A rental firm hires out survey aircraft by the week to mapping and inspection crews. Each unit meets a new crew every few days, travels in a van, and is rigged on farm tracks and wet grass with no runway. The firm needs a battery-electric winged drone that takes off and lands vertically and then covers ground like an aeroplane. Crews will bump it, land it hard and leave it in drizzle, so worn or broken parts must be replaced quickly at the depot.

The customer's camera looks straight down. It hangs from a standard 1/4-20 camera screw and stands up to 90 mm tall.

The maker is a small drone workshop. It has no laminating room and no budget for large steel moulds.

| Need | Target or limit |
|---|---|
| Payload | 2.5 kg |
| Mass ready to fly, without payload | 12.5 kg at most |
| Take-off mass (the firm's flying permit) | 15 kg at most |
| Flight time with 1.5 kg aboard, near 80 km/h | 3.5 h |
| Wingspan (clearings and pads) | 3.0 m at most |
| Largest piece when packed | 1.9 × 0.7 × 0.6 m |
| Rigging | one person, hand keys only, 15 min |
| Depot repair | landing gear, propellers, motors and their controllers replaced without cutting into the airframe |
| Weather | IP54, −10 to 45 °C, full sun |
| Volume | 150 a year |
| Factory cost without camera | about €9,000 |
| Airframe tooling, in total | about €40,000 |

The designer's answer:

**Three and a half hours from a van**

At 15 kg the aircraft weighs 147 N. Four 470 mm propellers hover it on about 340 W each of ideal power, or 2.7 kW in all at 50% overall efficiency. A plain multicopter would empty 1,600 Wh in 36 minutes, so a wing has to carry the weight. The 3.5 h are to be flown at 14 kg, with 1.5 kg aboard. At a lift-to-drag ratio of 14, drag is then 9.8 N, and the 60 mm of leg that the pusher's clearance costs add about 1.3 N. At 22 m/s and 62% drive efficiency, with a little for avionics, that is 411 W. Flying 3.5 h takes 1,440 Wh and two minutes of hover about 90 Wh. Two 6-cell, 36 Ah packs in series hold 44.4 V × 36 Ah = 1,598 Wh.

Tilting the lift rotors would save a motor. But an 18.5 × 6.5 inch hover propeller at 7,700 rpm advances only 21 m/s, which is below cruise speed, and the tilt joints would wear in rental use. I use four fixed lift rotors and one 18 × 11 pusher.

A span beyond 3.0 m would glide better but is ruled out, and every extra bit of span loads the root joint. I stop at 2.6 m with about 1.0 m² of wing. Cruise then needs a lift coefficient near 0.5. A one-piece wing will not pack, so the wings part from the fuselage 250 mm from the centre line.

The tail could sit on the booms, but then every boom change would disturb the controls. A V-tail on the fuselage leaves the booms carrying only lift drives. A small fin below adds side area aft.

**Getting rotor lift into a wing that comes off**

The booms hang 536 mm out. In plan, the front discs clear the wing's leading edge by about 35 mm.

Each wing slides on a carbon joiner 24.9 mm outside and 23 inside, with a smaller one behind to fix its angle. I take 3 g in a gust. The panel outside the joint carries 55 N per g at 450 mm, so the joint sees 74 N·m. Over a section modulus of 412 mm³ that is 180 MPa. Beyond the main sleeve's end, the 16/14 mm rear spar alone would see about 200 MPa, without help from web and skins. Wrapped carbon tube usually bears more, but these walls are thin: the maker's bending strength has to be set against both figures, and I want a load test.

A grooved pin snaps into a sprung plate to hold each wing, and a button under a silicone boot frees it. Power and signals mate through a D-sub plug as the wing goes home.

Each boom is a 20 × 20 × 1 mm aluminium tube inside a fairing. A rear rotor's full 71 N acts 476 mm behind the nearer wing screw, giving 34 N·m. Across the drilled section that is about 110 MPa, less than half of what 6061-T6 yields at. The holes' edges see about twice that, so fatigue is still to be calculated; if it governs, the tube needs a thicker wall. Two M5 screws per boom clamp the tube through turned bushes to aluminium hardpoints on the wing's tubes.

**Five propellers and four surfaces**

The lift motors turn 220 rpm per volt. At full lift they would draw 44 A through plug contacts rated 40 A, so I cap their controllers at 40 A. That gives 1.7 N·m, enough for about 7.2 kgf. Four make 28.8 kgf, 1.9 times the take-off limit. The packs sit in the nose, so the front pair carries about 61%: 4.6 kgf each and 1.1 N·m, against 1.3 rated. Two 8 × 19 × 6 ball bearings take the thrust easily: 71 N against a static rating above 700. Milled aluminium mounts tie motor to boom and cool the 60 A controllers below.

The pusher needs about 0.6 N·m at 5,500 rpm and is rated 0.9. It stands on an aluminium cross in the open tail cone.

At 100 km/h an aileron 368 mm long and 73 deep needs about 0.28 N·m, and a ruddervator half that. One servo type, rated 0.8 N·m, drives all four. Equal 20 mm arms make a parallelogram, so surface and servo turn alike.

**Skins without a laminating room**

Carbon sandwich would be lightest, but nobody here laminates. Injection tools for a shell 1.5 m long would swallow the tooling budget many times over. At 150 a year I vacuum-form ASA sheet, 0.8 to 1 mm thick, in hollow tools, and rout the openings. ASA bears sun better than ABS and heat better than PETG. Forming asks for open halves without undercuts, so every body splits along its middle.

Thin skins need a frame. Bulkheads, webs, trays and ribs are 3 mm birch ply, laser-cut with tabs and slots so that they locate each other. Shapes with compound angles or hollow sections, such as tail fittings, wing tips, control surfaces and legs, are nylon powder prints with no tooling. Metal goes into the boom tubes, hardpoints, locks, mounts and small turned parts.

**Landing gear, water and wires**

I allow 2 g on one front leg: 300 N. With the leg leaning 10.5°, its nylon tube sees about 15 MPa; PA12 breaks near 48. What a harder or sideways landing does to leg and stud isn't worked out yet, and may call for a thicker leg. A third leg holds up the tail, since the pusher's radius of 228 mm reaches below the fin. The legs keep the pusher 96 mm clear of level ground, so the aircraft can rock back about 12° on the third leg before it touches. Legs 60 mm shorter would leave 36 mm and about 4.5°.

Hatch rims are channels that press 4 mm foam down to 2.5 at the screws. A closed bulkhead with grommets separates the cabin from the vented tail cone. The motors stay open and drain. The pusher's two leads run as a pair along the left web, away from the autopilot's compasses.

The camera plate hangs on four rubber dampers, with about 100 mm down to the belly window.

**Building and keeping it**

The ply centre frame is slotted together dry, then bonded into the lower shell with the tail block and firewall. The upper shell closes it. Wings are built on their tubes, bonded to the lower skin and closed from above. Booms get formers, bushes and motor pods before their shells close.

In the field, the crew pushes in the joiners, fits each tail panel with one screw, hangs each boom under its wing on two, and latches the wings on. At the depot, legs unscrew on M8 studs, lift controllers and motors come out through openings in the pods, and the pusher comes out of the tail on four screws, its controller through an opening in the belly.

**Where it stands against the brief**

- Ready to fly at 12.5 kg: missed. I estimate 14.4 kg, still to be weighed. ASA and ply are the price of not laminating. Shells and frames must lose 2.0 kg, 0.1 of it to offset the longer nose below, which also brings both payloads within the permit. Laminated shells bought in may do it, in glass round the cabin because carbon would screen the radio's whip; saving and price to be worked out.
- Payload of 2.5 kg within 15 kg: missed. Only about 0.6 kg is left; the full payload would make 16.9 kg.
- Flight time: missed within the permit, since 1.5 kg aboard makes 15.9 kg. Lightened, it would fly at 14 kg with 11.1 N of drag, and the flight would take about 1,530 of the 1,598 Wh. That leaves 4%, with nothing for cold or aged packs, so drag must fall or capacity grow at no extra mass. That energy budget is still to be flown.
- Camera fit: met, with a slot for the 1/4-20 screw and about 100 mm of height.
- Span: met, 2.6 m.
- Packed size: met. The fuselage is 1.67 m from pitot tip to pusher shaft with the joiners drawn out; a wing is 594 mm wide; the tallest piece is 544 mm.
- Rigging: hand keys are enough if the propellers stay on for transport, since the pusher's locknut needs a spanner; time to be tested. Changing batteries means eight hatch screws, which is slow; if that breaks the 15 minutes, the hatch needs quicker fasteners that still press the seal.
- Depot repair: met for the parts listed.
- IP54 and temperature: to be tested. In full sun, a wing skin 50 °C warmer than at bonding would outgrow its carbon tubes by about 4 mm. Whether it buckles, and needs closer ribs or another sheet, must be settled first.
- Volume: forming, laser cutting and printing suit 150 a year; shop hours to be tested.
- Cost and tooling: not costed, and due before release. Formed skins, flat ply, toolless prints and one servo type serve them; laminated shells would replace the cheap skins and need moulds of their own within the same €40,000.

Weak spots I know of:

- Full lift at the 40 A cap loads the plug contacts to their rating; hover needs about 21 A for each front motor. The cap leaves each front motor 7.2 kgf, 1.5 times the 4.8 it hovers on once the balance point has moved forward. Control in gusts and the contacts' heat at 45 °C are to be tested.
- The balance point is only about 10 mm ahead of my estimated neutral point, so each payload must be balanced before flight. The balance point must come to 39 mm ahead, 10% of the mean chord, to cover the error in that estimate. Lighter shells help, as most of their weight lies behind it; for the rest the packs, 5.1 kg of the 15, must move up to 85 mm forward in a longer nose (fuselage then up to 1.76 m).

**Too heavy, too finely balanced**

Neither the lighter shells and frames nor the packs' move into a longer nose is in the model that follows yet. Both hold up its release, the lost weight for the permit and the balance for safety. How far the packs must move depends on what the shells lose, so the two have to be worked out together.

design.py (build123d, millimetres) builds the pieces and their assembly, and ends with product, the parts list, where each made piece names the folder of its shop programs. Its other words: bodies: what moves as one, the first standing still; joins: how the copies of a body hold; joints: a tree, each at 0 in the pose drawn; stops: copies that meet at the end of a range; loops: pins that close a linkage; springs: their two ends; cables: drawn only; order: each copy with the way it comes from, and how far; show: about six seconds of the product at work; yearly: how many are made in a year; spec: the ratings, loads, sizes and flows of such a product; drives: what moves each axis; tools: tool points with their payload; balances: it walks, flies, swims or balances. Part 1 of 3:

FILE: design.py
"""Compound-wing VTOL aircraft. Airframe axes: x forward, y to the left wing, z up from the wing's chord plane."""
import math
from bisect import bisect
from collections import namedtuple
from functools import cache, lru_cache
from itertools import accumulate

from build123d import *


# ================================================================ sizes
DATUM, HEADING = 325, -90  # the chord plane's height above the ground, and the way that the nose points
SIDES = {1: "Left", -1: "Right"}
SEAM = 0.09  # each shell stops this short of its parting plane: half a glue line
GLUE = 0.12  # glue line between a skin and what it covers
BUTT = 0.15  # glue line at the end of a skin
PLY = 3
TAB, TAB_PLAY = 20, 0.2
CLEAR = {2.2: 2.5, 3: 3.4, 4: 4.5}  # clearance holes
PILOT = 1.7  # for 2.2 tapping screws
SINK_D, SINK_H = 6.72, 1.86  # head of ISO 10642 M3
INSERT_L, STUD_INSERT_L = 5, 12

NOSE, NOSE_ROUND, TAIL_END = 672, 220, -858
HULL_WALL = 1
HULL = (  # x, half width, height above and depth below the chord plane, size of the blend into the wing
    (-920, 17, 21, 16, 1),
    (-862, 36, 44, 34, 1),
    (-820, 52, 64, 51, 1),
    (-680, 70, 84, 73, 1),
    (-500, 89, 99, 92, 4),
    (-300, 116, 108, 105, 78),
    (-50, 145, 124, 111, 90),
    (200, 158, 131, 100, 90),
    (410, 136, 124, 78, 95),
    (680, 110, 108, 62, 25),
)
HULL_BOW = ((-920, 0), (-760, 0), (-300, -150), (-60, -150), (260, 80), (400, 80), (620, 0), (680, 0))  # x, and how far the section there bows at the root
HATCHES = {1: (340, 360, 194, (-57, 57)), -1: (195, 210, 146, (0,))}  # top and belly: middle, length, width, places of the side screws
HATCH_R, HATCH_GAP, HATCH_WALL, HATCH_RIM = 30, 0.4, 1, 5.5
FRAME_WALL, FRAME_FLANGE, FRAME_PLAY, FRAME_LIP, FRAME_LIP_T, FRAME_LUG_W = 1.2, 8, 0.2, 4.6, 2, 10  # of a hatch's frame
SEAL_WIDTH, SEAL_GAP, SEAL_FOAM = 4, 2.5, 4
SEAL_SEAT = HATCH_RIM + SEAL_GAP
HATCH_SCREW_IN, HATCH_PAD = 10, 2.3
WINDOW_D, WINDOW_T, WINDOW_SEAT = 62, 1.5, 3.4  # the camera's window in the belly hatch
ESC_OPENING = (66, 38, 10)  # cools a motor controller and lets it be changed
SWITCH_X, SWITCH_D = 330, 12  # arming switch in the belly
ANTENNA_X, ANTENNA_Z, ANTENNA_D, ANTENNA_TOP_D, ANTENNA_H = -45, 128, 46, 33, 91
SMA_D, SMA_L, SMA_HEX = 6.35, 8, 8  # SMA bulkhead jack, 1/4-36
PITOT_Z, PITOT_D, PITOT_OUT = 7, 5, 92
NOSE_BLOCK_X, PITOT_SEAT_X, PITOT_BUSH_D, PITOT_SPIGOT_D = 654, 664, 9, 8

# Frames and trays. The batteries lie in the nose, so that the aircraft balances ahead of its neutral point at x = 104.
FRONT_X, ARCH_X, REAR_X, MID_X, TAIL_X = 572.5, 135, -202, -440, -700
WEB_Y, WEB_TOP, WEB_END_TABS = 84, 38, (-8, 22)
INSIDE, FRAME_RAIL = WEB_Y - PLY / 2, 13
BATTERY_X, BATTERY_L, BATTERY_W, BATTERY_H = 465, 210, 75, 80
TRAY_Z, TRAY_TABS, TRAY_START, TRAY_LIP = -27, (380, 545), 359, 5
BEAMS = ((TRAY_START - PLY / 2, TRAY_Z + (PLY - TAB) / 2 + TRAY_LIP), (BATTERY_X, TRAY_Z - (PLY + TAB) / 2))  # x, z; the first is the batteries' rear stop
STRAP_XS, STRAP_W, STRAP_T = (415, 500), 20, 1.2
DECK_Z, DECK_SPAN, DECK_TABS = 24.5, (96, 284), (130, 265)
COOLER_X, COOLER_Z, COOLER_L = -530, -70.5, 70
GROMMET_Y, GROMMET_HOLE = 34, 14
GROMMET_WAYS = {"power": (-2.2, 0, 3.4), "servo": (2.2, 2.2, 2.2), "signal": (2.2, -2.2, 2)}  # y, z, diameter; the left grommet's last is the cabin's breather
DAMPER_D, DAMPER_H, DAMPER_STUD, PAYLOAD_DAMPER = 10, 10, 4, (15, 12)
PILOT_X, PILOT_BOX, PILOT_HOLES = 141, (90, 46, 22), (64, 32)
BAY_X, PAYLOAD_PLATE, PAYLOAD_HOLES = 215, (112, 78, 3), (100, 66)
GNSS_AT, GNSS_BOX = (PILOT_X, 58), (54, 40, 14)
RADIO_AT, RADIO_BOX = (PILOT_X, -58), (64, 38, 14)
AIR_AT, AIR_BOX = (220, -64), (34, 22, 12)  # under the deck
BOX_HOLE_IN = 5
BOARD_X, BOARD, BOARD_HOLES, SPACER_H = 236, (90, 130, 1.6), (80, 120), 8
INLET_AT, INLET_PITCH, INLET_PIN = (36.5, 0), 16, 6
PLUG_BODY, PLUG_NOSE, PACK_PLUG_X = (14, 32, 16), (11, 28, 11), -87
WING_PADS, WING_HEADER = (((26, 50), (12, 50)), ((26, 59), (12, 59))), (-18, 57)  # on the board's left side: plus and minus for each motor, signals
PUSHER_PADS, TAIL_HEADER, OUTPUT_HEADER, POWER_HEADER, PAYLOAD_HEADER = ((4, 7), (4, -7)), (-39, -38), (-39, -8), (-39, 21), (-39, 42)
RADIO_HEADER, AIR_HEADER = (-39, -25.5), (-5.5, -57)
PAIR_Y, PAIR_PITCH = INSIDE - 6, 3.6  # the pusher's leads lie together along the left web, clear of the compasses

# Legs
LEG_TOP, LEG_SPLAY, LEG_TOP_D, LEG_END_D, LEG_WALL = (212, 192, -36), 10.5, 28, 19, 2
TAIL_LEG_Z = -102  # third leg, which keeps the pusher off the ground
SOCKET_D, SOCKET_H, SOCKET_SLOT = 32, 36, 14
LEG_RIB_TOP, BRACE_END, BRACE_TAB_Z, KEEL_L, KEEL_TAB_Z = 56, 68, 15, 80, -52
STUD_D, STUD_L = 8, 40

# Wing
ROOT, WING_END, ROOT_GAP = 250, 1150, 0.4
JOINT = ROOT + ROOT_GAP / 2  # where stub rib and root rib meet
WING_FRONT, WING_BACK = 327, -188  # leading and trailing edge at the root
FRONT_SWEEP, BACK_SWEEP = 0.32, 0.05
CREST = 0.3  # thickest place of every aerofoil, as a part of its chord
WING_HIGH = {1: 0.08, -1: 0.04}  # upper and lower side, as parts of the chord
SKIN = 0.8
TIP_WALL, SPIGOT, SPIGOT_PLAY = 0.9, 7, 0.05
BLUNT = 0.9  # trailing edges of sintered pieces
WINGLET = [  # y, z, roll, leading edge, trailing edge
    (1150, 0, 0, 39, -233), (1180, 0, 2, 28, -235), (1210, 2, 8, 12, -237), (1238, 7, 16, -14, -241),
    (1262, 14, 24, -52, -248), (1281, 24, 32, -106, -256), (1293, 32, 37, -162, -263), (1299, 37, 39, -208, -267),
]
Tube = namedtuple("Tube", "x z outer inner core end bolt")  # core: the joiner's bore; bolt: the boom screw's place along the boom
MAIN, REAR = Tube(90, 9, 27, 25, 23, 560, 112), Tube(-60, 6, 16, 14, 12, 1128, -42)
JOINER_END, JOINER_PLAY = 554, 0.1
BOOM_Y, HARDPOINT_W = 536, 20
RIB_YS = (JOINT + PLY / 2, 390, BOOM_Y - (HARDPOINT_W + PLY) / 2, BOOM_Y + (HARDPOINT_W + PLY) / 2, 750, 900, 1020, 1125)
RIB_RAIL = 5
WEB_PART, WEB_SPAN, LAP_Z = 0.15, (256, 1138), 5  # the spar web's place along the chord, its ends, the height of its half-laps
ROOT_PLUG = (10, 8)  # x, z
DSUB_FLANGE, DSUB_SHELL, DSUB_R, DSUB_PITCH = (53, 12.5), (39.8, 9.2), 3, 47  # D-sub 9W4, IEC 60807-3 size B; the shell is the plug's outside
DSUB_WALL, DSUB_SOCKET, DSUB_BODY, DSUB_PIN = 0.4, 0.7, 0.75, 3.6  # from the shell: in to its bore, in to the socket, out to the rear body; a power pin
DSUB_PLAY = 0.5  # round the shell in its opening
LOCK_X, LOCK_Z, LOCK_D, LOCK_GROOVE_D, LOCK_TRAVEL = 160, 6, 8, 4.8, 1.9
LOCK_PLATE, LOCK_BUTTON, LOCK_HOUSING, LOCK_SCREWS = (16, 20, 3), (8, 29), (30, 40, 9), 23
LOCK_SLOT, LOCK_BOOT, BOOT_WALL, BOOT_FLANGE, BOOT_LAND = (13, 4.6), (15, 6.2, 3.2), 0.6, (24, 16), 1.3
LOCK_SPRING_D, LOCK_SPRING_WIRE, LOCK_SPRING_L, LOCK_SPRING_FREE = 3, 0.4, 10, 12.5

# V-tail: in a panel's own axes y runs along it from the fuselage's axis
VEE = 41
TAIL_ROOT, TAIL_TOP = 102, 445
TAIL_FRONT, TAIL_BACK = -470, -773  # at the root
TAIL_FRONT_SWEEP, TAIL_BACK_SWEEP = 0.76, 0.385
TAIL_HIGH = {1: 0.045, -1: 0.045}
TAIL_SKIN, TAIL_GLUE = 0.85, 0.2
TAIL_CAP = [(445, -731, -905), (465, -750, -913), (483, -776, -920), (497, -810, -925), (506, -850, -929), (510, -895, -930)]  # y, leading edge, trailing edge
TAIL_RODS = ((76, 10, -166, 274), (150, 6, -158, -86))  # ahead of the hinge, diameter, from and to along it
TAIL_RIB_YS = (110, 245)  # along the hinge
TAIL_PLUG_AT, TAIL_PLUG = (56, -100), (10, 5, 10)
TAIL_LOCK, TAIL_LOCK_L = (-652, 61, 35), 30  # the insert of the screw that holds a panel, and that screw's length
TAIL_BLOCK, TAIL_GAP, PEG_D = (-686, -498), 0.3, 6
FIN = [(-30, -590, -835), (-65, -625, -842), (-100, -685, -849), (-125, -750, -854), (-142, -800, -856), (-150, -826, -852)]  # z, leading edge, trailing edge
FIN_HALF, FIN_PEGS = 8, (-675, -765)

# Control surfaces: in their own axes y is the hinge line and x points forward
NOTCH_X, SPAR_X, SPAR_T, FLAP_GAP, FLAP_WALL = 5.5, 11.5, 2, 0.5, 0.9
WIRE_D, LUG_W = 2, 4
SERVO_X, ARM, ARM_T, LINK_PIN = 48, 20, 2, 2
SERVO_CASE, SERVO_OFFSET, SERVO_LUG_Y, SERVO_LUG_T = (30, 35.5, 10), (-8, 21.75), 24, 1.5
SERVO_LUGS = (-26.5, 10.5)
COVER, COVER_AT, COVER_SCREWS = (50, 60, 1.5), (41, 19), 54
CLEVIS_W, CLEVIS_L, CLEVIS_SEAT, ROD_D = 6, 14, 9, 3

# Booms: in their own axes x runs along the boom from its middle
BOOM_Z, BOOM_LEAN = -35, 1.5
ROTOR_X, POD_TIP = 518, 600
BOOM = ((0, 32, 18, 18), (380, 32, 18, 18), (440, 36, 19, 21), (480, 42, 20, 24), (525, 46, 20, 26), (600, 46, 20, 26))  # x, half width, height, depth
BOOM_TUBE, BOOM_TUBE_WALL, BOOM_TUBE_END = 20, 1, 470
FORMER_XS, FORMER_CABLE_Y = (-375, -265, -150, 150, 265, 375), 18
BUSH_D, BUSH_FLANGE, HARDPOINT_Z, BOLT_D, BOLT_L = 10, (18, 1.5), 25, 5, 45
BUSH_SPIGOT_D, BUSH_BORE, BUSH_GLUE = 9, 5.5, 0.2  # the glue under the flange takes up the scatter of the tube's height
SADDLE_SPAN, SADDLE_W, SADDLE_WALL = (-120, 236), 40, 1.6
BOOM_PLUG_X, BOOM_PLUG_Z, PLUG_BOSS = 25, 23, (60, 17)
MOUNT_D, MOUNT_POCKET_D, MOUNT_H, MOUNT_DECK, MOUNT_SPIGOT = 46, 41, 12, 3, 30
MOUNT_W = BOOM_TUBE - 2 * BOOM_TUBE_WALL - 0.2
MOUNT_SCREW_XS = (447, 462)
ESC_BOX, ESC_PITCH, ESC_EAR = (44, 30, 12), 52, 2

# Motors and propellers
LIFT_MOTOR, PUSH_MOTOR = (70, 29), (50, 53)  # diameter, length to the propeller's seat
MOTOR_PCD, SHAFT_D, BEARING_D, BEARING_W = 30, 8, 19, 6  # four M4; ball bearings 698
LIFT_PROP_D, PUSH_PROP_D, HUB_D, LIFT_HUB, PUSH_HUB = 470, 457, 30, 8, 14
PROP_PCD, PROP_PILOT, CLAMP_T, WASHER_T = 18, 4, 2, 3
ROTORS = {"front left": (1, 1, 78), "rear left": (-1, 1, 0), "front right": (1, -1, 103), "rear right": (-1, -1, 48)}  # end, side, how it stands parked
PUSHER_ANGLE, PUSHER_PITCH = 40, 1.6
BLADE = [  # radius and chord as parts of the tip's radius, angle, thickness
    (0.05, 0.07, 6, 0.36), (0.14, 0.11, 20, 0.2), (0.25, 0.17, 24, 0.11), (0.38, 0.195, 18, 0.085), (0.55, 0.18, 13, 0.075),
    (0.72, 0.145, 10, 0.07), (0.88, 0.1, 8, 0.07), (0.97, 0.06, 7, 0.08), (1, 0.025, 7, 0.14),
]
FIREWALL_X, FIREWALL_L, CROSS_T, CROSS_PCD = -825, 12, 3, 59


# ================================================================ lines and surfaces
@lru_cache(64)
def faired(rows, x):
    """A table's values at x, on curves that pass through its rows and never overshoot them."""
    k = min(max(bisect(rows, (x,)) - 1, 0), len(rows) - 2)
    step = rows[k + 1][0] - rows[k][0]
    t, values = min(max((x - rows[k][0]) / step, 0), 1), []
    for i in range(1, len(rows[0])):
        rate = [(rows[j + 1][i] - rows[j][i]) / (rows[j + 1][0] - rows[j][0]) for j in (max(k - 1, 0), k, min(k + 1, len(rows) - 2))]
        p, q = (2 * a * b / (a + b) if a * b > 0 else 0 for a, b in zip(rate, rate[1:]))
        values.append((1 - t) ** 2 * ((1 + 2 * t) * rows[k][i] + t * step * p) + t * t * ((3 - 2 * t) * rows[k + 1][i] + (t - 1) * step * q))
    return values


def crossing(f, inside, outside):
    """Where f rises through 0 between two places."""
    for _ in range(26):
        middle = (inside + outside) / 2
        inside, outside = (middle, outside) if f(middle) < 0 else (inside, middle)
    return inside


def blend(a, b, size):
    """The smaller of two distances, with a fillet of that size where they meet."""
    return min(a, b) - max(size - abs(a - b), 0) ** 2 / (4 * size)


def wing_edges(y):
    return WING_FRONT - FRONT_SWEEP * (y - ROOT), WING_BACK - BACK_SWEEP * (y - ROOT)


def tail_edges(y):
    return TAIL_FRONT - TAIL_FRONT_SWEEP * (y - TAIL_ROOT), TAIL_BACK - TAIL_BACK_SWEEP * (y - TAIL_ROOT)


def foil_shape(part):
    """An aerofoil at that part of its chord: how far into the elliptic nose, and how far down the tapering back."""
    u = max(part - CREST, 0) / (1 - CREST)
    return max(1 - part / CREST, 0), u * u * (1.5 - 0.5 * u) if u < 1 else 1.5 * u - 0.5


def foil_height(x, front, back, high):
    nose, drop = foil_shape((front - x) / (front - back))
    return high * (front - back) * (math.sqrt(max(1 - nose * nose, 0)) - drop)


def foil_points(front, back, high, inset=0.0, count=18):
    """One side of an aerofoil from nose to back as (x, height), inset from the outer skin."""
    slope = 1.5 * high / (1 - CREST)
    end, points = back + inset * math.cos(math.atan(slope)) / slope, [(front - inset, 0)]
    for k in range(1, count + 1):
        x = front - (front - end) * (1 - math.cos(k * math.pi / 2 / count))
        tilt = math.atan2(foil_height(x - 0.01, front, back, high) - foil_height(x + 0.01, front, back, high), 0.02)
        points.append((x - inset * math.sin(tilt), foil_height(x, front, back, high) - inset * math.cos(tilt) if k < count else 0))
    return points


def curve(points):
    return Edge.make_spline([Vector(p) for p in points], parameters=list(range(len(points))))


def arch(points):
    """A smooth line through the points, closed by a straight one."""
    return Wire([curve(points), Edge.make_line(points[-1], points[0])])


def band(first, second):
    """Two smooth lines that run side by side, joined at their ends."""
    ends = [Edge.make_line(first[k], second[k]) for k in (0, -1) if math.dist(first[k], second[k]) > 1e-6]
    return Wire([curve(first), curve(second), *ends])


def foil(plane, front, back, above, below, wall=0.0, blunt=BLUNT):
    """A whole aerofoil section, x along the chord and the plane's y as its height. With wall: the room inside it."""
    chord, start, end = front - back, front - 5 * wall, back + 1.3 * wall / (above + below)
    highs, edge = [(side, (high * chord - wall) / (start - end)) for side, high in ((1, above), (-1, below))], 0 if wall else blunt / 2
    return plane * band(*([(x, side * (h + edge * ((start - x) / chord) ** 4), 0) for x, h in foil_points(start, end, high)] for side, high in highs))


def across(y, z=0, roll=0, x=0):
    """The plane of a rib at y: its x forward, its y up."""
    return Plane((x, y, z), x_dir=(1, 0, 0), z_dir=(0, -math.cos(math.radians(roll)), -math.sin(math.radians(roll))))


def foil_measure(edges, high, x, y, z):
    """Below 0 inside a straight-tapered panel."""
    front, back = edges(y)
    nose, drop = foil_shape((front - x) / (front - back))
    return (math.hypot(z / (high * (front - back)), nose) - 1 + drop) * WING_HIGH[1] * (front - back)


def wing_measure(x, y, z, side):
    return foil_measure(wing_edges, WING_HIGH[side], x, y, z)


def tail_measure(x, y, z, side):
    return foil_measure(tail_edges, TAIL_HIGH[side], x, y, z)


def hull_measure(x, y, z, side):
    """Below 0 inside the fuselage: elliptic sections with an elliptic nose, blended into the wing, which is rounded off beyond the root."""
    half, above, below, size = faired(HULL, x)
    body = (math.hypot(y / half, z / (above if side > 0 else below), max(x - NOSE + NOSE_ROUND, 0) / NOSE_ROUND) - 1) * half
    return blend(body, -blend(-wing_measure(x, y, z, side), (ROOT + 50 - y) / 2, 14), size)


def boom_measure(x, y, z, side):
    """Below 0 inside a boom: oval sections that swell into the motor pods."""
    half, above, below = faired(BOOM, abs(x))
    return (math.hypot(y / half, z / (above if side > 0 else below), max(abs(x) - ROTOR_X, 0) / (POD_TIP - ROTOR_X)) - 1) * half


def depth_in(measure, x, y, z, side, inset):
    """Below 0 where the point lies more than inset under the surface; y and z count from the middle."""
    m = measure(x, y, z, side)
    if not inset:
        return m
    rise = math.hypot(measure(x + 0.01, y, z, side) - m, measure(x, y + 0.01, z, side) - m, measure(x, y, z + 0.01, side) - m) / 0.01
    return m + inset * rise


def under(measure, point, inset=0.0):
    x, y, z = point
    return depth_in(measure, x, abs(y), abs(z), 1 if z >= 0 else -1, inset)


def surface_point(measure, start, way, inset=0.0):
    """Where a line from a point inside comes within inset of the outside."""
    line = list(zip(tuple(start), tuple(way)))
    run = crossing(lambda t: under(measure, [s + t * w for s, w in line], inset), 0, 200)
    return tuple(s + run * w for s, w in line)


def surface_place(measure, start, way, x_dir=(1, 0, 0)):
    """The place where that line comes out, its z square to the skin."""
    point = Vector(surface_point(measure, start, way))
    normal = Vector([under(measure, point + step) - under(measure, point - step) for step in (Vector(0.1, 0, 0), Vector(0, 0.1, 0), Vector(0, 0, 0.1))]).normalized()
    return Plane(point, x_dir=Vector(x_dir) - normal * normal.dot(Vector(x_dir)), z_dir=normal).location


def half_section(measure, x, side, inset, count, bow=0.0):
    """Points from rim to rim over the crown or under the belly."""
    half, left = crossing(lambda y: depth_in(measure, x + bow * (y / ROOT) ** 2, y, 0, side, inset), 0, ROOT + 70), []
    for k in range(count + 1):
        y = half * math.cos(k * math.pi / 2 / count)
        at = x + bow * (y / ROOT) ** 2
        left.append((at, y, side * crossing(lambda z: depth_in(measure, at, abs(y), z, side, inset), 0, 200) if k else 0))
    return left + [(at, -y, z) for at, y, z in left[-2::-1]]


def half_body(measure, start, end, side, inset, stations, count, bow=lambda x: 0.0):
    """One half of a body, lofted through evenly spaced sections: a loft through uneven ones ripples."""
    places = [start + (end - start) * (1 - math.cos(k * math.pi / stations)) / 2 for k in range(stations + 1)]
    for points in (5, 5, 5, count):
        sections = [half_section(measure, x, side, inset, points, bow(x)) for x in places]
        run = [0, *accumulate(sum(map(math.dist, a, b)) for a, b in zip(sections, sections[1:]))]
        places = [faired(tuple(zip(run, places)), run[-1] * k / stations)[0] for k in range(stations + 1)]
    body = Solid.make_loft([arch(half_section(measure, x, side, inset, count, bow(x))) for x in places])
    return body if body.volume > 0 else Solid(body.wrapped.Reversed())


@cache
def hull_half(side, inset=0.0):
    return half_body(hull_measure, TAIL_END - 60, NOSE - inset - 0.05, side, inset, 130, 32, lambda x: faired(HULL_BOW, x)[0])


@cache
def boom_half(side, inset=0.0):
    """A boom's upper or lower side."""
    front = half_body(boom_measure, 0, POD_TIP - inset - 0.05, side, inset, 60, 7)
    return front.fuse(front.mirror(Plane.YZ))


def hull_patch(plane, length, width, outer, inner=None, count=16, points=12):
    """The layer of the fuselage between two insets, over a rectangle of the plane; with one inset, all from there down to the plane."""
    sections = []
    for k in range(count + 1):
        row = [tuple(plane.from_local_coords((length * (k / count - 0.5), width * (j / points - 0.5)))) for j in range(points + 1)]
        top = [surface_point(hull_measure, start, plane.z_dir, outer) for start in row]
        sections.append(band(top, row if inner is None else [surface_point(hull_measure, start, plane.z_dir, inner) for start in row]))
    return Solid.make_loft(sections)


def frame_face(measure, wall, plane, thickness=PLY, blunt=2, count=28, reach=400):
    """The outline of a flat frame that stands in the plane, a glue line clear of the skin on both its faces."""
    axes = list(zip(*(tuple(v) for v in (plane.origin, plane.x_dir, plane.y_dir, plane.z_dir))))

    def clear(u, v):
        return max(under(measure, [o + u * a + v * b + w * c for o, a, b, c in axes], wall + GLUE) for w in (-thickness / 2, thickness / 2))

    low, high = (way * crossing(lambda u: max(clear(way * u, blunt), clear(way * u, -blunt)), 0, reach) for way in (-1, 1))
    places = [low + (high - low) * (1 - math.cos(k * math.pi / count)) / 2 for k in range(count + 1)]
    return Face(band(*([(u, side * crossing(lambda v: clear(u, side * v), 0, 200), 0) for u in places] for side in (1, -1))))


Panel = namedtuple("Panel", "edges high measure skin glue start end place hinge length link throw")  # hinge, length, link, throw: of its control surface
WING = Panel(wing_edges, WING_HIGH, wing_measure, SKIN, GLUE, ROOT + ROOT_GAP, WING_END - BUTT, Pos(), Pos(-150, 760, 3), 368, 45, 20)
TAIL = Panel(tail_edges, TAIL_HIGH, tail_measure, TAIL_SKIN, TAIL_GLUE, TAIL_ROOT + BUTT, TAIL_TOP - BUTT, Rot(VEE, 0, 0), Pos(-716, 140, 0) * Rot(0, 0, 25), 312, 28, 25)


def panel_side(panel, y, side, inset):
    return [(x, y, side * h) for x, h in foil_points(*panel.edges(y), panel.high[side], inset)]


def panel_half(panel, side, inset=0.0, beyond=10):
    """The upper or lower side of a wing or tail panel."""
    return Solid.make_loft([arch(panel_side(panel, y, side, inset)) for y in (panel.start - beyond, panel.end + beyond)], ruled=True)


def panel_body(panel, start, end, inset=0.0):
    return Solid.make_loft([band(*(panel_side(panel, y, side, inset) for side in (1, -1))) for y in (start, end)], ruled=True)


def panel_room(panel, start, end, wall=0.0):
    """What lies a glue line under a panel's skins, or a wall's thickness further in."""
    return panel_body(panel, start, end, panel.skin + panel.glue + wall)


def slab(x0, x1, y0, y1, z0, z1):
    """A box between two corners, given in any order."""
    return Solid.make_box(abs(x1 - x0), abs(y1 - y0), abs(z1 - z0), Plane((min(x0, x1), min(y0, y1), min(z0, z1))))


def winglet_body(inset=0.0):
    body = Solid.make_loft([foil(across(y, z, roll), front, back, WING_HIGH[1], WING_HIGH[-1], inset) for y, z, roll, front, back in WINGLET])
    return body.split(across(*WINGLET[-2][:3]).offset(2)) if inset else body


def tail_cap_body(inset=0.0):
    rows = TAIL_CAP[:-2] if inset else TAIL_CAP
    return Solid.make_loft([foil(across(y), front, back, TAIL_HIGH[1], TAIL_HIGH[-1], inset) for y, front, back in rows])


def fin_body(inset=0.0):
    rows = FIN[:-2] if inset else FIN
    highs = [min(FIN_HALF / (front - back), 0.06) for _, front, back in rows]
    return Solid.make_loft([foil(Plane.XY.offset(z), front, back, high, high, inset) for (z, front, back), high in zip(rows, highs)])


def blade(diameter, hand, pitch=1.0):
    """One twisted blade along x; hand 1 lifts along z when it turns anticlockwise."""
    tip = diameter / 2
    planes = [Plane((r * tip, 0, 0), x_dir=(0, hand * math.cos(a := math.radians(angle * pitch)), math.sin(a)), z_dir=(hand, 0, 0)) for r, _, angle, _ in BLADE]
    return Solid.make_loft([foil(plane, 0.42 * chord * tip, -0.58 * chord * tip, 0.6 * thick, 0.4 * thick, blunt=0) for plane, (_, chord, _, thick) in zip(planes, BLADE)])


def flap_section(panel, y, inset=0.0):
    """A control surface across its hinge: the aerofoil's back, left blunt at the edge, and a round nose."""
    def plan(x):
        return (panel.hinge * Pos(x, y)).position

    chord = crossing(lambda c: panel.edges(plan(-c).Y)[1] - plan(-c).X, 0, 150)
    parts = [k / 6 * (0.78 if inset else 1) for k in range(7)]
    sides = [[(-chord * t, y, side * (foil_height(plan(-chord * t).X, *panel.edges(plan(-chord * t).Y), panel.high[side]) + BLUNT / 2 * t * t - inset) - panel.hinge.position.Z) for t in parts] for side in (1, -1)]
    top, bottom = sides[0][0], sides[1][0]
    nose = Edge.make_three_point_arc(top, ((top[2] - bottom[2]) / 2, y, (top[2] + bottom[2]) / 2), bottom)
    return Wire([*map(curve, sides), nose, Edge.make_line(sides[0][-1], sides[1][-1])])


# ================================================================ places, on the left side and in the airframe's axes
def handed(place, side=1, about="y"):
    """A place on the ground's axes, or its mirror image on the right side; about: the piece's own axis that the mirror turns over."""
    plane = Plane(place)
    origin, x, z = (Vector(v.X, side * v.Y, v.Z) for v in (plane.origin, plane.x_dir, plane.z_dir))
    return Pos(0, 0, DATUM) * Rot(0, 0, HEADING) * Plane(origin, x_dir=x * (side if about == "x" else 1), z_dir=z * (side if about == "z" else 1)).location


def station(x):
    """The place of a bulkhead: its x to the left, its y up."""
    return Plane.YZ.offset(x).location


def corners(length, width):
    return [Pos(a * length / 2, b * width / 2) for a in (1, -1) for b in (1, -1)]


def pair(pitch):
    return [Pos(a * pitch / 2, 0) for a in (1, -1)]


def circle_of(diameter, count, first=0):
    return [Rot(0, 0, first + k * 360 / count) * Pos(diameter / 2, 0) for k in range(count)]


def hatch_screws(side):
    """At the corners and along the sides; each place's y points to the nearest edge."""
    middle, length, width, offsets = HATCHES[side]
    spots = [(length / 2 - HATCH_R, 45), (HATCH_R - length / 2, 135), *((x, 90) for x in offsets)]
    places = [Pos(middle + x, s * (width / 2 - HATCH_R)) * Rot(0, 0, s * angle) * Pos(HATCH_R - HATCH_SCREW_IN, 0) for x, angle in spots for s in SIDES]
    return [surface_place(hull_measure, at.position, (0, 0, side), -side * Plane(at).y_dir) for at in places]


def cover_place(panel):
    """The outer face of a servo cover in its control surface's axes, z pointing out."""
    start = (panel.hinge * Pos(COVER_AT[0], panel.link + COVER_AT[1], -panel.hinge.position.Z)).position
    return panel.hinge.inverse() * surface_place(panel.measure, start, (0, 0, -1), Plane(panel.hinge).x_dir) * Pos(0, 0, -0.1)


def hardpoint_place(tube):
    """On the tube's axis, leaning as the boom does."""
    return across(BOOM_Y, tube.z, x=tube.x).location * Rot(0, 0, -BOOM_LEAN)


def hardpoint_seat(tube):
    """Where the boom's bush bears on the hardpoint, in the hardpoint's axes."""
    seat = (hardpoint_place(tube).inverse() * BOOM_AT * Pos(tube.bolt, 0, HARDPOINT_Z)).position
    return round(seat.X, 1), round(seat.Y, 2)


def spar_web_x(y):
    front, back = wing_edges(y)
    return front - WEB_PART * (front - back)


def bearing_heights(motor):
    return 2, motor[1] - 8 - BEARING_W


def leg_length(socket):
    """From the socket's seat to the middle of the ball foot."""
    return round((DATUM + socket.position.Z - LEG_END_D / 2) / Plane(socket).z_dir.Z, 1)


OVER = Rot(180, 0, 0)
ALONG_X, ALONG_Y = Rot(0, 90, 0), Rot(-90, 0, 0)
BOOM_AT = Pos(0, BOOM_Y, BOOM_Z) * Rot(0, BOOM_LEAN, 0)
BOOM_PLUG_AT = BOOM_AT * Pos(BOOM_PLUG_X, 0, BOOM_PLUG_Z)
ROOT_PLUG_AT = across(JOINT, ROOT_PLUG[1], x=ROOT_PLUG[0]).location
LOCK_AT = across(JOINT - PLY, LOCK_Z, x=LOCK_X).location
BUTTON_AT = surface_place(hull_measure, (LOCK_X, JOINT - PLY - LOCK_PLATE[2] / 2 - 0.1, 0), (0, 0, -1))
WEB_SWEEP = math.degrees(math.atan(spar_web_x(0) - spar_web_x(1)))
SPAR_WEB_AT = Pos(spar_web_x(WEB_SPAN[0]), WEB_SPAN[0]) * Rot(0, 0, WEB_SWEEP) * station(0)
DECK_TOP = DECK_Z + PLY / 2
BOARD_AT = Pos(BOARD_X, 0, DECK_TOP + SPACER_H)
INLET = BOARD_AT * Pos(*INLET_AT, BOARD[2])
PILOT_AT = Pos(PILOT_X, 0, DECK_TOP + DAMPER_H)
BOXES = {  # the place and the size of each bought box
    "GNSS receiver": (Pos(*GNSS_AT, DECK_TOP), GNSS_BOX),
    "Radio": (Pos(*RADIO_AT, DECK_TOP), RADIO_BOX),
    "Airspeed sensor": (Pos(*AIR_AT, DECK_TOP - PLY) * OVER, AIR_BOX),
}
PAYLOAD_AT = Pos(BAY_X, 0, DECK_TOP - PLY - PAYLOAD_DAMPER[1] - PAYLOAD_PLATE[2] / 2)
WINDOW_AT = surface_place(hull_measure, (BAY_X, 0, 0), (0, 0, -1))
BATTERY_AT = Pos(BATTERY_X, BATTERY_W / 2 + 0.5, TRAY_Z + PLY / 2)
PACK_PLUG_AT = BATTERY_AT * Pos(PACK_PLUG_X, 0, BATTERY_H)
SWITCH_AT = surface_place(hull_measure, (SWITCH_X, 0, 0), (0, 0, -1))
ANTENNA_AT = Pos(ANTENNA_X, 0, ANTENNA_Z)
PITOT_AT = Pos(PITOT_SEAT_X, 0, PITOT_Z) * ALONG_X
SOCKET_AT, TAIL_SOCKET_AT = Pos(LEG_TOP) * Rot(0, 0, 45), Pos(MID_X, 0, TAIL_LEG_Z)
SPLAY = Rot(0, -LEG_SPLAY, 0)
LEGS = [(SOCKET_AT * SPLAY, 1), (SOCKET_AT * SPLAY, -1), (TAIL_SOCKET_AT, 1)]
CROSS_AT = Pos(FIREWALL_X - CROSS_T / 2, 0, 0) * Rot(0, -90, 0)
PUSHER_AT = CROSS_AT * Pos(0, 0, CROSS_T / 2)
PUSHER_SEAT = PUSHER_AT * Rot(0, 0, -90 - PUSHER_ANGLE) * Pos(0, 0, PUSH_MOTOR[1])
COOLER_AT = Pos(COOLER_X, 0, COOLER_Z)
COOLER_ESC_AT = COOLER_AT * Pos(0, 0, -PLY / 2) * OVER
TAIL_AT = TAIL.place * TAIL.hinge
TAIL_PLUG_PLACE = TAIL.hinge * Pos(*TAIL_PLUG_AT) * ALONG_Y
TAIL_INSERT_AT = Pos(TAIL_LOCK)
TAIL_SCREW_AT = TAIL_INSERT_AT * Pos(0, 0, TAIL_LOCK_L - INSERT_L)
FLAPS = {"left aileron": (WING, 1), "right aileron": (WING, -1), "left ruddervator": (TAIL, 1), "right ruddervator": (TAIL, -1)}
MOTOR_AT = Pos(ROTOR_X, 0, MOUNT_W / 2)
PODS = [handed(BOOM_AT, side) * Rot(0, 0, 90 - 90 * end) * MOTOR_AT for end, side, _ in ROTORS.values()]
PROP_SEATS = [handed(BOOM_AT, side) * Pos(end * ROTOR_X, 0, MOUNT_W / 2 + LIFT_MOTOR[1]) * Rot(0, 0, angle) for end, side, angle in ROTORS.values()]


def on_flaps(place, about="y"):
    """The same place at each of the four control surfaces; place(panel) is in the surface's axes."""
    return [handed(panel.place * panel.hinge * place(panel), side, about) for panel, side in FLAPS.values()]


def both(*places, about="y"):
    """The places on the left side, then their mirror images."""
    return [handed(place, side, about) for side in SIDES for place in places]


def mirrored_pairs(name, place):
    """A left and a right piece, each the other's mirror image."""
    return {f"{word} {name}": [handed(place, side)] for side, word in SIDES.items()}


def on_each(places, *offsets):
    return [at * offset for at in places for offset in offsets]


AIR = handed(Pos())
BOOMS, BOOM_PLUGS, LOCKS = both(BOOM_AT), both(BOOM_PLUG_AT), both(LOCK_AT, about="x")
ROOT_PLUGS, COVERS = both(ROOT_PLUG_AT, about="x"), on_flaps(cover_place)
LEG_SEATS = [handed(at, side) for at, side in LEGS]
HATCH_SCREWS = [AIR * at for side in HATCHES for at in hatch_screws(side)]
ESCS = [*on_each(PODS, Pos(0, 0, -MOUNT_H) * OVER), AIR * COOLER_ESC_AT]
CROSS_HOLES = on_each([AIR * CROSS_AT], *circle_of(CROSS_PCD, 4, 45))
DECK_HOLES = [
    *on_each([Pos(BOARD_X, 0)], *corners(*BOARD_HOLES)),
    *on_each([Pos(PILOT_X, 0)], *corners(*PILOT_HOLES)),
    *(Pos(*place) * at for place, box in ((GNSS_AT, GNSS_BOX), (RADIO_AT, RADIO_BOX)) for at in pair(box[0] - 2 * BOX_HOLE_IN)),
]
BAY_HOLES = on_each([Pos(BAY_X, 0)], *corners(*PAYLOAD_HOLES))
DSUB_HOLES = pair(DSUB_PITCH)
FACING = Rot(0, 180, 0)

PLACES = {
    # fuselage
    **dict.fromkeys(("Lower shell", "Upper shell", "Top hatch", "Belly hatch", "Top hatch frame", "Belly hatch frame", "Top hatch seal", "Belly hatch seal"), [AIR]),
    **dict.fromkeys(("Firewall", "Nose block", "Tail block", "Fin"), [AIR]),
    "Hatch screw": on_each(HATCH_SCREWS, Pos(0, 0, -0.1)),
    "Hatch insert": on_each(HATCH_SCREWS, Pos(0, 0, -HATCH_PAD)),
    **{name: [AIR * station(x)] for name, x in (("Front bulkhead", FRONT_X), ("Rear bulkhead", REAR_X), ("Mid bulkhead", MID_X), ("Tail bulkhead", TAIL_X), ("Roof arch", ARCH_X))},
    "Cooling plate": [AIR * COOLER_AT],
    "Window": [AIR * WINDOW_AT * Pos(0, 0, -WINDOW_SEAT - WINDOW_T - 0.05)],
    **{name: [AIR * Pos(0, 0, z)] for name, z in (("Battery tray", TRAY_Z), ("Avionics deck", DECK_Z))},
    "Tray beam": [AIR * station(x) * Pos(0, z) for x, z in BEAMS],
    "Grommet": both(station(MID_X) * Pos(GROMMET_Y, 0)),
    "Side web": both(across(WEB_Y).location, about="z"),
    "Leg rib": both(station(LEG_TOP[0]), about="z"),
    "Leg brace": both(across(LEG_TOP[1]).location, about="z"),
    "Keel": [AIR * across(0, x=MID_X).location],
    **{f"{word} stub rib": [handed(across(JOINT - PLY / 2).location, side, "z")] for side, word in SIDES.items()},
    **{f"{word} {name}": [AIR * Pos(tube.x, -end, tube.z) * ALONG_Y] for word, tube in (("Main", MAIN), ("Rear", REAR)) for name, end in (("centre sleeve", ROOT), ("joiner", JOINER_END))},
    "Leg socket": both(SOCKET_AT),
    "Tail leg socket": [AIR * TAIL_SOCKET_AT],
    "Leg": LEG_SEATS[:2],
    "Tail leg": LEG_SEATS[2:],
    "Leg insert": on_each(LEG_SEATS, OVER),
    "Leg stud": on_each(LEG_SEATS, Pos(0, 0, STUD_INSERT_L)),
    "Foot": [seat * Pos(0, 0, -leg_length(at)) for seat, (at, _) in zip(LEG_SEATS, LEGS)],
    **dict.fromkeys(("Pitot bush", "Pitot tube"), [AIR * PITOT_AT]),
    **dict.fromkeys(("Antenna base", "Antenna jack", "Antenna"), [AIR * ANTENNA_AT]),
    # wing locks and plugs
    **dict.fromkeys(("Lock housing", "Lock pin"), LOCKS),
    "Lock plate": on_each(LOCKS, Pos(0, 0, LOCK_PLATE[2] / 2 + 0.1)),
    "Lock spring": on_each(LOCKS, Pos(0, LOCK_PLATE[1] / 2, LOCK_PLATE[2] / 2 + 0.1) * ALONG_Y),
    "Lock boot": both(BUTTON_AT * Pos(0, 0, -0.04), about="x"),
    "Lock screw": on_each(LOCKS, *(at * Pos(0, 0, -PLY) * OVER for at in pair(LOCK_SCREWS))),
    "Root socket": on_each(ROOT_PLUGS, Pos(0, 0, PLY) * FACING),
    "Root plug": on_each(ROOT_PLUGS, Pos(0, 0, -PLY)),
    "Boom socket": on_each(BOOM_PLUGS, Pos(0, 0, PLY) * FACING),
    "Boom plug": on_each(BOOM_PLUGS, Pos(0, 0, -PLY - 0.2)),
    "Socket screw": on_each(ROOT_PLUGS + BOOM_PLUGS, *(at * OVER for at in DSUB_HOLES)),
    "Plug screw": on_each(ROOT_PLUGS + on_each(BOOM_PLUGS, Pos(0, 0, -0.2)), *DSUB_HOLES),
    # equipment
    "Battery": both(BATTERY_AT),
    "Battery strap": [AIR * Pos(x, 0, TRAY_Z + BATTERY_H / 2) for x in STRAP_XS],
    "Power board": [AIR * BOARD_AT],
    "Battery inlet": [AIR * INLET],
    "Battery plug": [AIR * INLET * Pos(0, 0, PLUG_BODY[2]), *both(PACK_PLUG_AT)],
    "Board spacer": on_each([AIR * Pos(0, 0, DECK_TOP)], *DECK_HOLES[:4]),
    "Board screw": on_each([AIR * BOARD_AT * Pos(0, 0, BOARD[2])], *corners(*BOARD_HOLES)),
    "Autopilot": [AIR * PILOT_AT],
    **{name: [AIR * at] for name, (at, _) in BOXES.items()},
    "Damper": on_each([AIR * Pos(0, 0, DECK_TOP)], *DECK_HOLES[4:8]),
    "Payload damper": on_each([AIR * Pos(0, 0, DECK_TOP - PLY - PAYLOAD_DAMPER[1])], *BAY_HOLES),
    "Deck screw": [AIR * at * Pos(0, 0, DECK_TOP - PLY) * OVER for at in DECK_HOLES],
    "Bay screw": on_each([AIR * Pos(0, 0, DECK_TOP)], *BAY_HOLES),
    "Payload screw": on_each([AIR * PAYLOAD_AT * Pos(0, 0, -PAYLOAD_PLATE[2] / 2) * OVER], *corners(*PAYLOAD_HOLES)),
    "Payload plate": [AIR * PAYLOAD_AT],
    "Arming switch": [AIR * SWITCH_AT],
    "Switch nut": [AIR * SWITCH_AT * Pos(0, 0, -HULL_WALL - 0.2) * OVER],
    # wings
    **{name: at for piece in ("upper wing skin", "lower wing skin", "winglet") for name, at in mirrored_pairs(piece, Pos()).items()},
    **{f"{word} root rib": [handed(across(RIB_YS[0]).location, side, "z")] for side, word in SIDES.items()},
    **{f"Wing rib {k}": both(across(y).location, about="z") for k, y in enumerate(RIB_YS[1:], 1)},
    "Spar web": both(SPAR_WEB_AT, about="z"),
    **{name: both(Pos(tube.x, WING.start, tube.z) * ALONG_Y) for name, tube in (("Wing sleeve", MAIN), ("Wing spar", REAR))},
    **{f"{word} joiner stop": both(across(JOINER_END + 0.3 + PLY / 2, tube.z, x=tube.x).location) for word, tube in (("Main", MAIN), ("Rear", REAR))},
    **{f"{word} hardpoint": both(hardpoint_place(tube), about="z") for word, tube in (("Main", MAIN), ("Rear", REAR))},
    "Socket plate": on_each(BOOM_PLUGS, Pos(0, 0, PLY / 2)),
    # tail
    **{name: at for piece in ("upper tail skin", "lower tail skin", "tail root") for name, at in mirrored_pairs(piece, TAIL.place).items()},
    "Tail cap": both(TAIL.place, about="z"),
    **{f"Tail rib {k}": both(TAIL_AT * across(y, x=TAIL_RODS[0][0]).location, about="z") for k, y in enumerate(TAIL_RIB_YS, 1)},
    **{name: both(TAIL_AT * Pos(x, start) * ALONG_Y) for name, (x, _, start, _) in zip(("Tail spar", "Tail pin"), TAIL_RODS)},
    **dict.fromkeys(("Tail plug", "Tail socket"), both(TAIL.place * TAIL_PLUG_PLACE)),
    "Tail insert": both(TAIL_INSERT_AT),
    "Tail screw": both(TAIL_SCREW_AT),
    # control surfaces
    **{name: at for piece, panel in (("aileron", WING), ("ruddervator", TAIL)) for part in ("", " spar") for name, at in mirrored_pairs(piece + part, panel.place * panel.hinge).items()},
    **{name: both(panel.place * panel.hinge * Pos(0, panel.length / 2) * ALONG_Y) for name, panel in (("Aileron wire", WING), ("Ruddervator wire", TAIL))},
    "Servo case": on_flaps(lambda panel: Pos(SERVO_X, panel.link), "z"),
    "Servo output": on_flaps(lambda panel: Pos(SERVO_X, panel.link), "x"),
    "Servo screw": [at for both_lugs in zip(*(on_flaps(lambda panel: Pos(SERVO_X + lug, panel.link + SERVO_LUG_Y, -SERVO_LUG_T / 2) * OVER) for lug in SERVO_LUGS)) for at in both_lugs],
    "Servo cover": on_flaps(lambda panel: cover_place(panel) * Pos(0, 0, -COVER[2] / 2), "z"),
    "Cover screw": on_each(COVERS, *(Pos(0, s * COVER_SCREWS / 2) for s in SIDES)),
    "Pushrod": on_flaps(lambda panel: Pos(CLEVIS_SEAT, panel.link, -ARM) * ALONG_X),
    "Clevis": on_each(on_flaps(lambda panel: Pos(0, panel.link, -ARM)), Pos(), Pos(SERVO_X, 0) * Rot(0, 0, 180)),
    "Clevis pin": on_each(on_flaps(lambda panel: Pos(0, panel.link, -ARM)), *(Pos(x, -CLEVIS_W / 2) * ALONG_Y for x in (0, SERVO_X))),
    # booms
    **dict.fromkeys(("Upper boom shell", "Lower boom shell", "Boom tube"), BOOMS),
    **mirrored_pairs("saddle", BOOM_AT),
    "Boom former": on_each(BOOMS, *map(station, FORMER_XS)),
    "Boom bush": on_each(BOOMS, *(Pos(tube.bolt, 0) for tube in (MAIN, REAR))),
    "Boom screw": on_each(BOOMS, *(Pos(tube.bolt, 0, -BOOM_TUBE / 2) * OVER for tube in (MAIN, REAR))),
    "Motor mount": PODS,
    "Mount screw": on_each(PODS, *(Pos(x - ROTOR_X, 0, -(MOUNT_W + BOOM_TUBE) / 2) * OVER for x in MOUNT_SCREW_XS)),
    # drives
    "Lift stator": PODS,
    "Lift bearing": on_each(PODS, *(Pos(0, 0, z) for z in bearing_heights(LIFT_MOTOR))),
    "Lift rotor": PROP_SEATS,
    "Anticlockwise propeller": [at for at, (end, side, _) in zip(PROP_SEATS, ROTORS.values()) if end != side],
    "Clockwise propeller": [at for at, (end, side, _) in zip(PROP_SEATS, ROTORS.values()) if end == side],
    "Propeller clamp": on_each(PROP_SEATS, Pos(0, 0, LIFT_HUB + CLAMP_T / 2)),
    "Propeller screw": on_each(PROP_SEATS, *(at * Pos(0, 0, LIFT_HUB + CLAMP_T) for at in pair(PROP_PCD))),
    "Motor screw": on_each([*PODS, AIR * PUSHER_AT * Rot(0, 0, 45)], *(at * Pos(0, 0, -MOUNT_DECK) * OVER for at in circle_of(MOTOR_PCD, 4, 45))),
    "Motor controller": ESCS,
    "Controller screw": on_each(ESCS[:-1], *(at * Pos(0, 0, ESC_EAR) for at in pair(ESC_PITCH))),
    "Cooler screw": on_each(ESCS[-1:], *(at * Pos(0, 0, ESC_EAR) for at in pair(ESC_PITCH))),
    "Motor cross": [AIR * CROSS_AT],
    "Cross screw": on_each(CROSS_HOLES, Pos(0, 0, CROSS_T / 2)),
    "Firewall insert": on_each(CROSS_HOLES, Pos(0, 0, -CROSS_T / 2)),
    "Pusher stator": [AIR * PUSHER_AT * Rot(0, 0, 45)],
    "Pusher bearing": [AIR * PUSHER_AT * Pos(0, 0, z) for z in bearing_heights(PUSH_MOTOR)],
    "Pusher rotor": [AIR * PUSHER_SEAT],
    "Pusher propeller": [AIR * PUSHER_SEAT * Pos(0, 0, PUSH_HUB) * OVER],
    "Pusher washer": [AIR * PUSHER_SEAT * Pos(0, 0, PUSH_HUB + WASHER_T / 2)],
    "Pusher nut": [AIR * PUSHER_SEAT * Pos(0, 0, PUSH_HUB + WASHER_T)],
}


# ================================================================ pieces
ON_END = (Align.CENTER, Align.CENTER, Align.MIN)
HANGING = (Align.CENTER, Align.CENTER, Align.MAX)


def window(x, y, length, width=None, radius=None, angle=0):
    """A round hole, a slot or a rounded rectangle."""
    with BuildSketch() as shape:
        with Locations((x, y)):
            if width is None:
                Circle(length / 2)
            elif radius is None:
                SlotOverall(length, width, rotation=angle)
            else:
                RectangleRounded(length, width, radius, rotation=angle)
    return shape.face()

def plate(sketch, thickness=PLY, sunk=(), sunk_side=1):
    """A flat piece about its middle plane; sunk: the places of countersunk M3 holes."""
    with BuildPart() as part:
        extrude(sketch, amount=thickness / 2, both=True)
        if sunk:
            with Locations([at * Pos(0, 0, sunk_side * thickness / 2) * Rot(90 - 90 * sunk_side, 0, 0) for at in sunk]):
                CounterSinkHole(CLEAR[3] / 2, SINK_D / 2, counter_sink_angle=90)
    return part.part


def turned(*profile):
    """A round piece from the corners of its half section, as (radius, z)."""
    with BuildPart() as part:
        with BuildSketch(Plane.XZ):
            with BuildLine():
                Polyline(*profile, close=True)
            make_face()
        revolve(axis=Axis.Z)
    return part.part


def shell(outer, inner, keep, openings, side=1):
    """A formed skin with its routed openings; side -1 gives its mirror image."""
    with BuildPart() as part:
        add(outer)
        add(keep, mode=Mode.INTERSECT)
        add(inner, mode=Mode.SUBTRACT)
        extrude([face for _, face in openings], amount=200, both=True, mode=Mode.SUBTRACT)
        if side < 0:
            mirror(about=Plane.XZ, mode=Mode.REPLACE)
    return part.part


# ---------------------------------------------------------------- fuselage shells and hatches
def hatch_outline(side, grow=0.0):
    middle, length, width, _ = HATCHES[side]
    return window(middle, 0, length + 2 * grow, width + 2 * grow, HATCH_R + grow)


def hull_openings(side):
    openings = [("hatch", hatch_outline(side))]
    if side > 0:
        first, last = TAIL_LOCK, surface_point(hull_measure, (TAIL_AT * Pos(TAIL_RODS[1][0], -150)).position, Plane(TAIL_AT).y_dir)
        x, y, turn = (first[0] + last[0]) / 2 + 1, (first[1] + last[1]) / 2 - 0.5, math.degrees(math.atan2(last[1] - first[1] + 1, last[0] - first[0]))
        openings += [("slot for the tail's rods, plug and screw", window(x, s * y, last[0] - first[0] + 14, 9, angle=s * turn)) for s in SIDES]
        return [*openings, ("antenna lead", window(ANTENNA_X, 0, 8))]
    openings += [("leg socket", window(at.position.X, s * at.position.Y, SOCKET_D + 0.4)) for at, s in LEGS]
    openings += [("lock button", window(LOCK_X, s * BUTTON_AT.position.Y, *LOCK_SLOT)) for s in SIDES]
    openings += [("pusher's controller", window(COOLER_X, 0, *ESC_OPENING))]
    openings += [("fin peg", window(x, 0, PEG_D + 0.4)) for x in FIN_PEGS]
    return [*openings, ("arming switch", window(SWITCH_X, 0, SWITCH_D + 1))]


def hull_shell(side):
    return shell(hull_half(side), hull_half(side, HULL_WALL), slab(TAIL_END, NOSE + 10, -ROOT, ROOT, side * SEAM, side * 200), hull_openings(side))


def make_upper_shell():
    with BuildPart() as part:
        add(hull_shell(1))
        with Locations(PITOT_AT):
            Cylinder(PITOT_BUSH_D / 2 + 0.15, 20, align=ON_END, mode=Mode.SUBTRACT)
    return part.part


def make_lower_shell():
    return hull_shell(-1)


def hatch_layer(side, outer, inner, grow, hole=None):
    """The fuselage's surface between two insets, within the hatch's outline grown by so much, and outside another."""
    middle, length, width, _ = HATCHES[side]
    with BuildPart() as part:
        add(hull_patch(Plane((middle, 0, 0), x_dir=(1, 0, 0), z_dir=(0, 0, side)), length + 2 * grow + 6, width + 2 * grow + 6, outer, inner, 24, 24))
        extrude(hatch_outline(side, grow), amount=200, both=True, mode=Mode.INTERSECT)
        if hole is not None:
            extrude(hatch_outline(side, hole), amount=200, both=True, mode=Mode.SUBTRACT)
    return part.part


def make_hatch(side):
    """Its rim is a channel, stiff enough to squeeze the seal from screw to screw."""
    with BuildPart() as part:
        add(hatch_layer(side, 0, HATCH_RIM, -HATCH_GAP))
        add(hatch_layer(side, HATCH_WALL, HATCH_RIM - HATCH_WALL, -HATCH_GAP - HATCH_WALL), mode=Mode.SUBTRACT)
        add(hatch_layer(side, HATCH_RIM / 2, SEAL_SEAT, -HATCH_GAP - SEAL_WIDTH), mode=Mode.SUBTRACT)
        with Locations([at * Pos(0, 0, -HATCH_PAD) for at in hatch_screws(side)]):
            Cylinder(5, HATCH_PAD - HATCH_WALL / 2, align=ON_END)
        with Locations([at * Pos(0, 0, 0.2) for at in hatch_screws(side)]):
            CounterSinkHole(CLEAR[3] / 2, SINK_D / 2 + 0.3, depth=6, counter_sink_angle=90)
        if side < 0:
            collar = WINDOW_AT * Solid.make_cylinder(WINDOW_D / 2 + 2, 10, Plane.XY.offset(-WINDOW_SEAT - 2))
            add(collar & hull_patch(Plane((BAY_X, 0, 0), x_dir=(1, 0, 0), z_dir=(0, 0, -1)), 80, 80, HATCH_WALL / 2, 10))
            with Locations(WINDOW_AT * Pos(0, 0, -WINDOW_SEAT)):
                Cylinder(WINDOW_D / 2 - 2, 20, mode=Mode.SUBTRACT)
                Cylinder(WINDOW_D / 2 + 0.15, 10, align=HANGING, mode=Mode.SUBTRACT)
    return part.part


def make_hatch_frame(side):
    """Bonded under the opening's edge; its lip carries the seal, and its screw holes are blind."""
    top, bottom = HULL_WALL + GLUE, SEAL_SEAT + FRAME_LIP_T
    with BuildPart() as opening:
        extrude(hatch_outline(side, -FRAME_LIP), amount=200, both=True)
        with Locations(hatch_screws(side)):
            Box(FRAME_LUG_W, 30, 30, align=(Align.CENTER, Align.MIN, Align.CENTER), mode=Mode.SUBTRACT)
    with BuildPart() as part:
        add(hatch_layer(side, top, bottom, FRAME_FLANGE))
        add(hatch_layer(side, top + FRAME_WALL, bottom + 1, FRAME_FLANGE + 1, FRAME_PLAY + FRAME_WALL), mode=Mode.SUBTRACT)
        add(hatch_layer(side, -1, SEAL_SEAT, FRAME_PLAY), mode=Mode.SUBTRACT)
        add(opening.part, mode=Mode.SUBTRACT)
        with Locations([at * Pos(0, 0, -HATCH_PAD) for at in hatch_screws(side)]):
            Cylinder(5.5, INSERT_L + 3.2, align=HANGING)
            Cylinder(2, INSERT_L + 2, align=HANGING, mode=Mode.SUBTRACT)
    return part.part


def make_hatch_seal(side):
    return hatch_layer(side, SEAL_SEAT - SEAL_FOAM, SEAL_SEAT, -HATCH_GAP, -HATCH_GAP - SEAL_WIDTH)


# ---------------------------------------------------------------- frames and trays
def bulkhead_face(x, thickness=PLY):
    return frame_face(hull_measure, HULL_WALL, Plane.YZ.offset(x), thickness, count=48)


def bulkhead_window(x, start, end):
    """An opening between two widths that leaves a rail along the skin."""
    with BuildSketch() as opening:
        add(frame_face(hull_measure, FRAME_RAIL, Plane.YZ.offset(x), 0, blunt=6))
        with Locations((start, 0)):
            Rectangle(end - start, 400, align=(Align.MIN, Align.CENTER), mode=Mode.INTERSECT)
    return opening.face()


def slots(places, upright=False):
    """Cuts the slots for tabs into the sketch in hand."""
    with Locations(places):
        Rectangle(TAB + TAB_PLAY, PLY + TAB_PLAY, rotation=90 * upright, mode=Mode.SUBTRACT)


def holes(places, diameter):
    with Locations(places):
        Circle(diameter / 2, mode=Mode.SUBTRACT)


def cut_out(*faces):
    add(faces, mode=Mode.SUBTRACT)


def make_front_bulkhead():
    """The batteries' front stop."""
    with BuildSketch() as outline:
        add(bulkhead_face(FRONT_X))
        cut_out(*(window(s * 38, 15, 56, 60, 14) for s in SIDES), window(0, 70, 84, 28), window(0, -41, 56, 12))
        slots([(s * WEB_Y, z) for s in SIDES for z in WEB_END_TABS], upright=True)
    return plate(outline.sketch)


def make_roof_arch():
    """Stiffens the upper shell behind the top hatch."""
    with BuildSketch() as outline:
        add(bulkhead_face(ARCH_X))
        cut_out(bulkhead_window(ARCH_X, -ROOT, ROOT))
        with Locations((0, LEG_RIB_TOP)):
            Rectangle(2 * ROOT, 200, align=(Align.CENTER, Align.MIN), mode=Mode.INTERSECT)
    return plate(outline.sketch)


def make_rear_bulkhead():
    with BuildSketch() as outline:
        add(bulkhead_face(REAR_X))
        cut_out(*(bulkhead_window(REAR_X, *span) for span in ((10 - WEB_Y, WEB_Y - 10), (WEB_Y + 10, 124), (-124, -WEB_Y - 10))))
        slots([(s * WEB_Y, z) for s in SIDES for z in WEB_END_TABS], upright=True)
    return plate(outline.sketch)


def make_mid_bulkhead():
    """Seals the cabin from the ventilated tail cone, and carries the third leg and the front of the tail block."""
    with BuildSketch() as outline:
        add(bulkhead_face(MID_X))
        holes(pair(2 * GROMMET_Y), GROMMET_HOLE)
        slots([(0, KEEL_TAB_Z)], upright=True)
        holes([(0, 0)], PEG_D + TAB_PLAY)
        with Locations((0, TAIL_LEG_Z + SOCKET_H - SOCKET_SLOT)):
            Rectangle(SOCKET_D + TAB_PLAY, SOCKET_H, align=(Align.CENTER, Align.MAX), mode=Mode.SUBTRACT)
    return plate(outline.sketch)


def make_tail_bulkhead():
    with BuildSketch() as outline:
        add(bulkhead_face(TAIL_X))
        cut_out(window(0, 40, 86, 54, 24), window(0, -35, 86, 44, 20))
        holes([(0, 0)], PEG_D + TAB_PLAY)
    return plate(outline.sketch)


def make_cooling_plate():
    """Bonded across the belly, over an opening; the pusher's controller is screwed under it."""
    edge = [(x, surface_point(hull_measure, (COOLER_X + x, 0, COOLER_Z - PLY / 2), (0, 1, 0), HULL_WALL + GLUE / 2)[1]) for x in (COOLER_L / 2, 0, -COOLER_L / 2)]
    with BuildSketch() as outline:
        with BuildLine():
            ThreePointArc(*edge)
            for x, y in edge[::2]:
                Line((x, y), (x, 0))
            mirror(about=Plane.XZ)
        make_face()
        holes(pair(ESC_PITCH), 3)
        cut_out(*(window(2, s * 29, 54, 22, 8) for s in SIDES))
    return plate(outline.sketch)


def make_side_web():
    start, end = REAR_X + PLY / 2, FRONT_X - PLY / 2
    with BuildSketch() as outline:
        add(frame_face(hull_measure, HULL_WALL, across(WEB_Y), count=48, reach=700))
        with Locations((start, WEB_TOP)):
            Rectangle(end - start, 200, align=(Align.MIN, Align.MAX), mode=Mode.INTERSECT)
        with Locations([(x, z) for x in (REAR_X, FRONT_X) for z in WEB_END_TABS]):
            Rectangle(PLY, TAB)
        slots([(x, z) for z, tabs in ((TRAY_Z, TRAY_TABS), (DECK_Z, DECK_TABS)) for x in tabs])
        slots([*BEAMS, (LEG_TOP[0], 0)], upright=True)
        for tube in (MAIN, REAR):
            holes([(tube.x, tube.z)], tube.outer + TAB_PLAY)
        cut_out(window(-134, -20, 108, 88, 20), window(12, -24, 104, 98, 20), window(157, -30, 86, 84, 16), window(283, -22, 118, 68, 16), *(window(x, 5, 84, 42, 14) for x in (412, 516)))
    return plate(outline.sketch)


def tray(start, end, tabs):
    """Draws a tray between the side webs, with its tabs."""
    with Locations((start, 0)):
        Rectangle(end - start, 2 * INSIDE, align=(Align.MIN, Align.CENTER))
    with Locations([(x, 0) for x in tabs]):
        Rectangle(TAB, 2 * (INSIDE + PLY))


def make_battery_tray():
    with BuildSketch() as outline:
        tray(TRAY_START, FRONT_X - PLY / 2, TRAY_TABS)
        with Locations([(x, s * INSIDE) for x in STRAP_XS for s in SIDES]):
            Rectangle(STRAP_W + 2, 2 * (INSIDE - BATTERY_W - 0.5), mode=Mode.SUBTRACT)
        cut_out(*(window(x, s * 36, 84, 58, 12) for x in (413, 517) for s in SIDES))
    return plate(outline.sketch)


def make_tray_beam():
    with BuildSketch() as outline:
        Rectangle(2 * (INSIDE + PLY), TAB)
    return plate(outline.sketch)


def make_avionics_deck():
    """The avionics stand on it and the payload hangs under it."""
    with BuildSketch() as outline:
        tray(*DECK_SPAN, DECK_TABS)
        holes(DECK_HOLES + BAY_HOLES, CLEAR[3])
        cut_out(window(BAY_X + 2, 0, 62, 96, 12), window(PILOT_X - 3, 0, 36, 84, 12))
    return plate(outline.sketch)
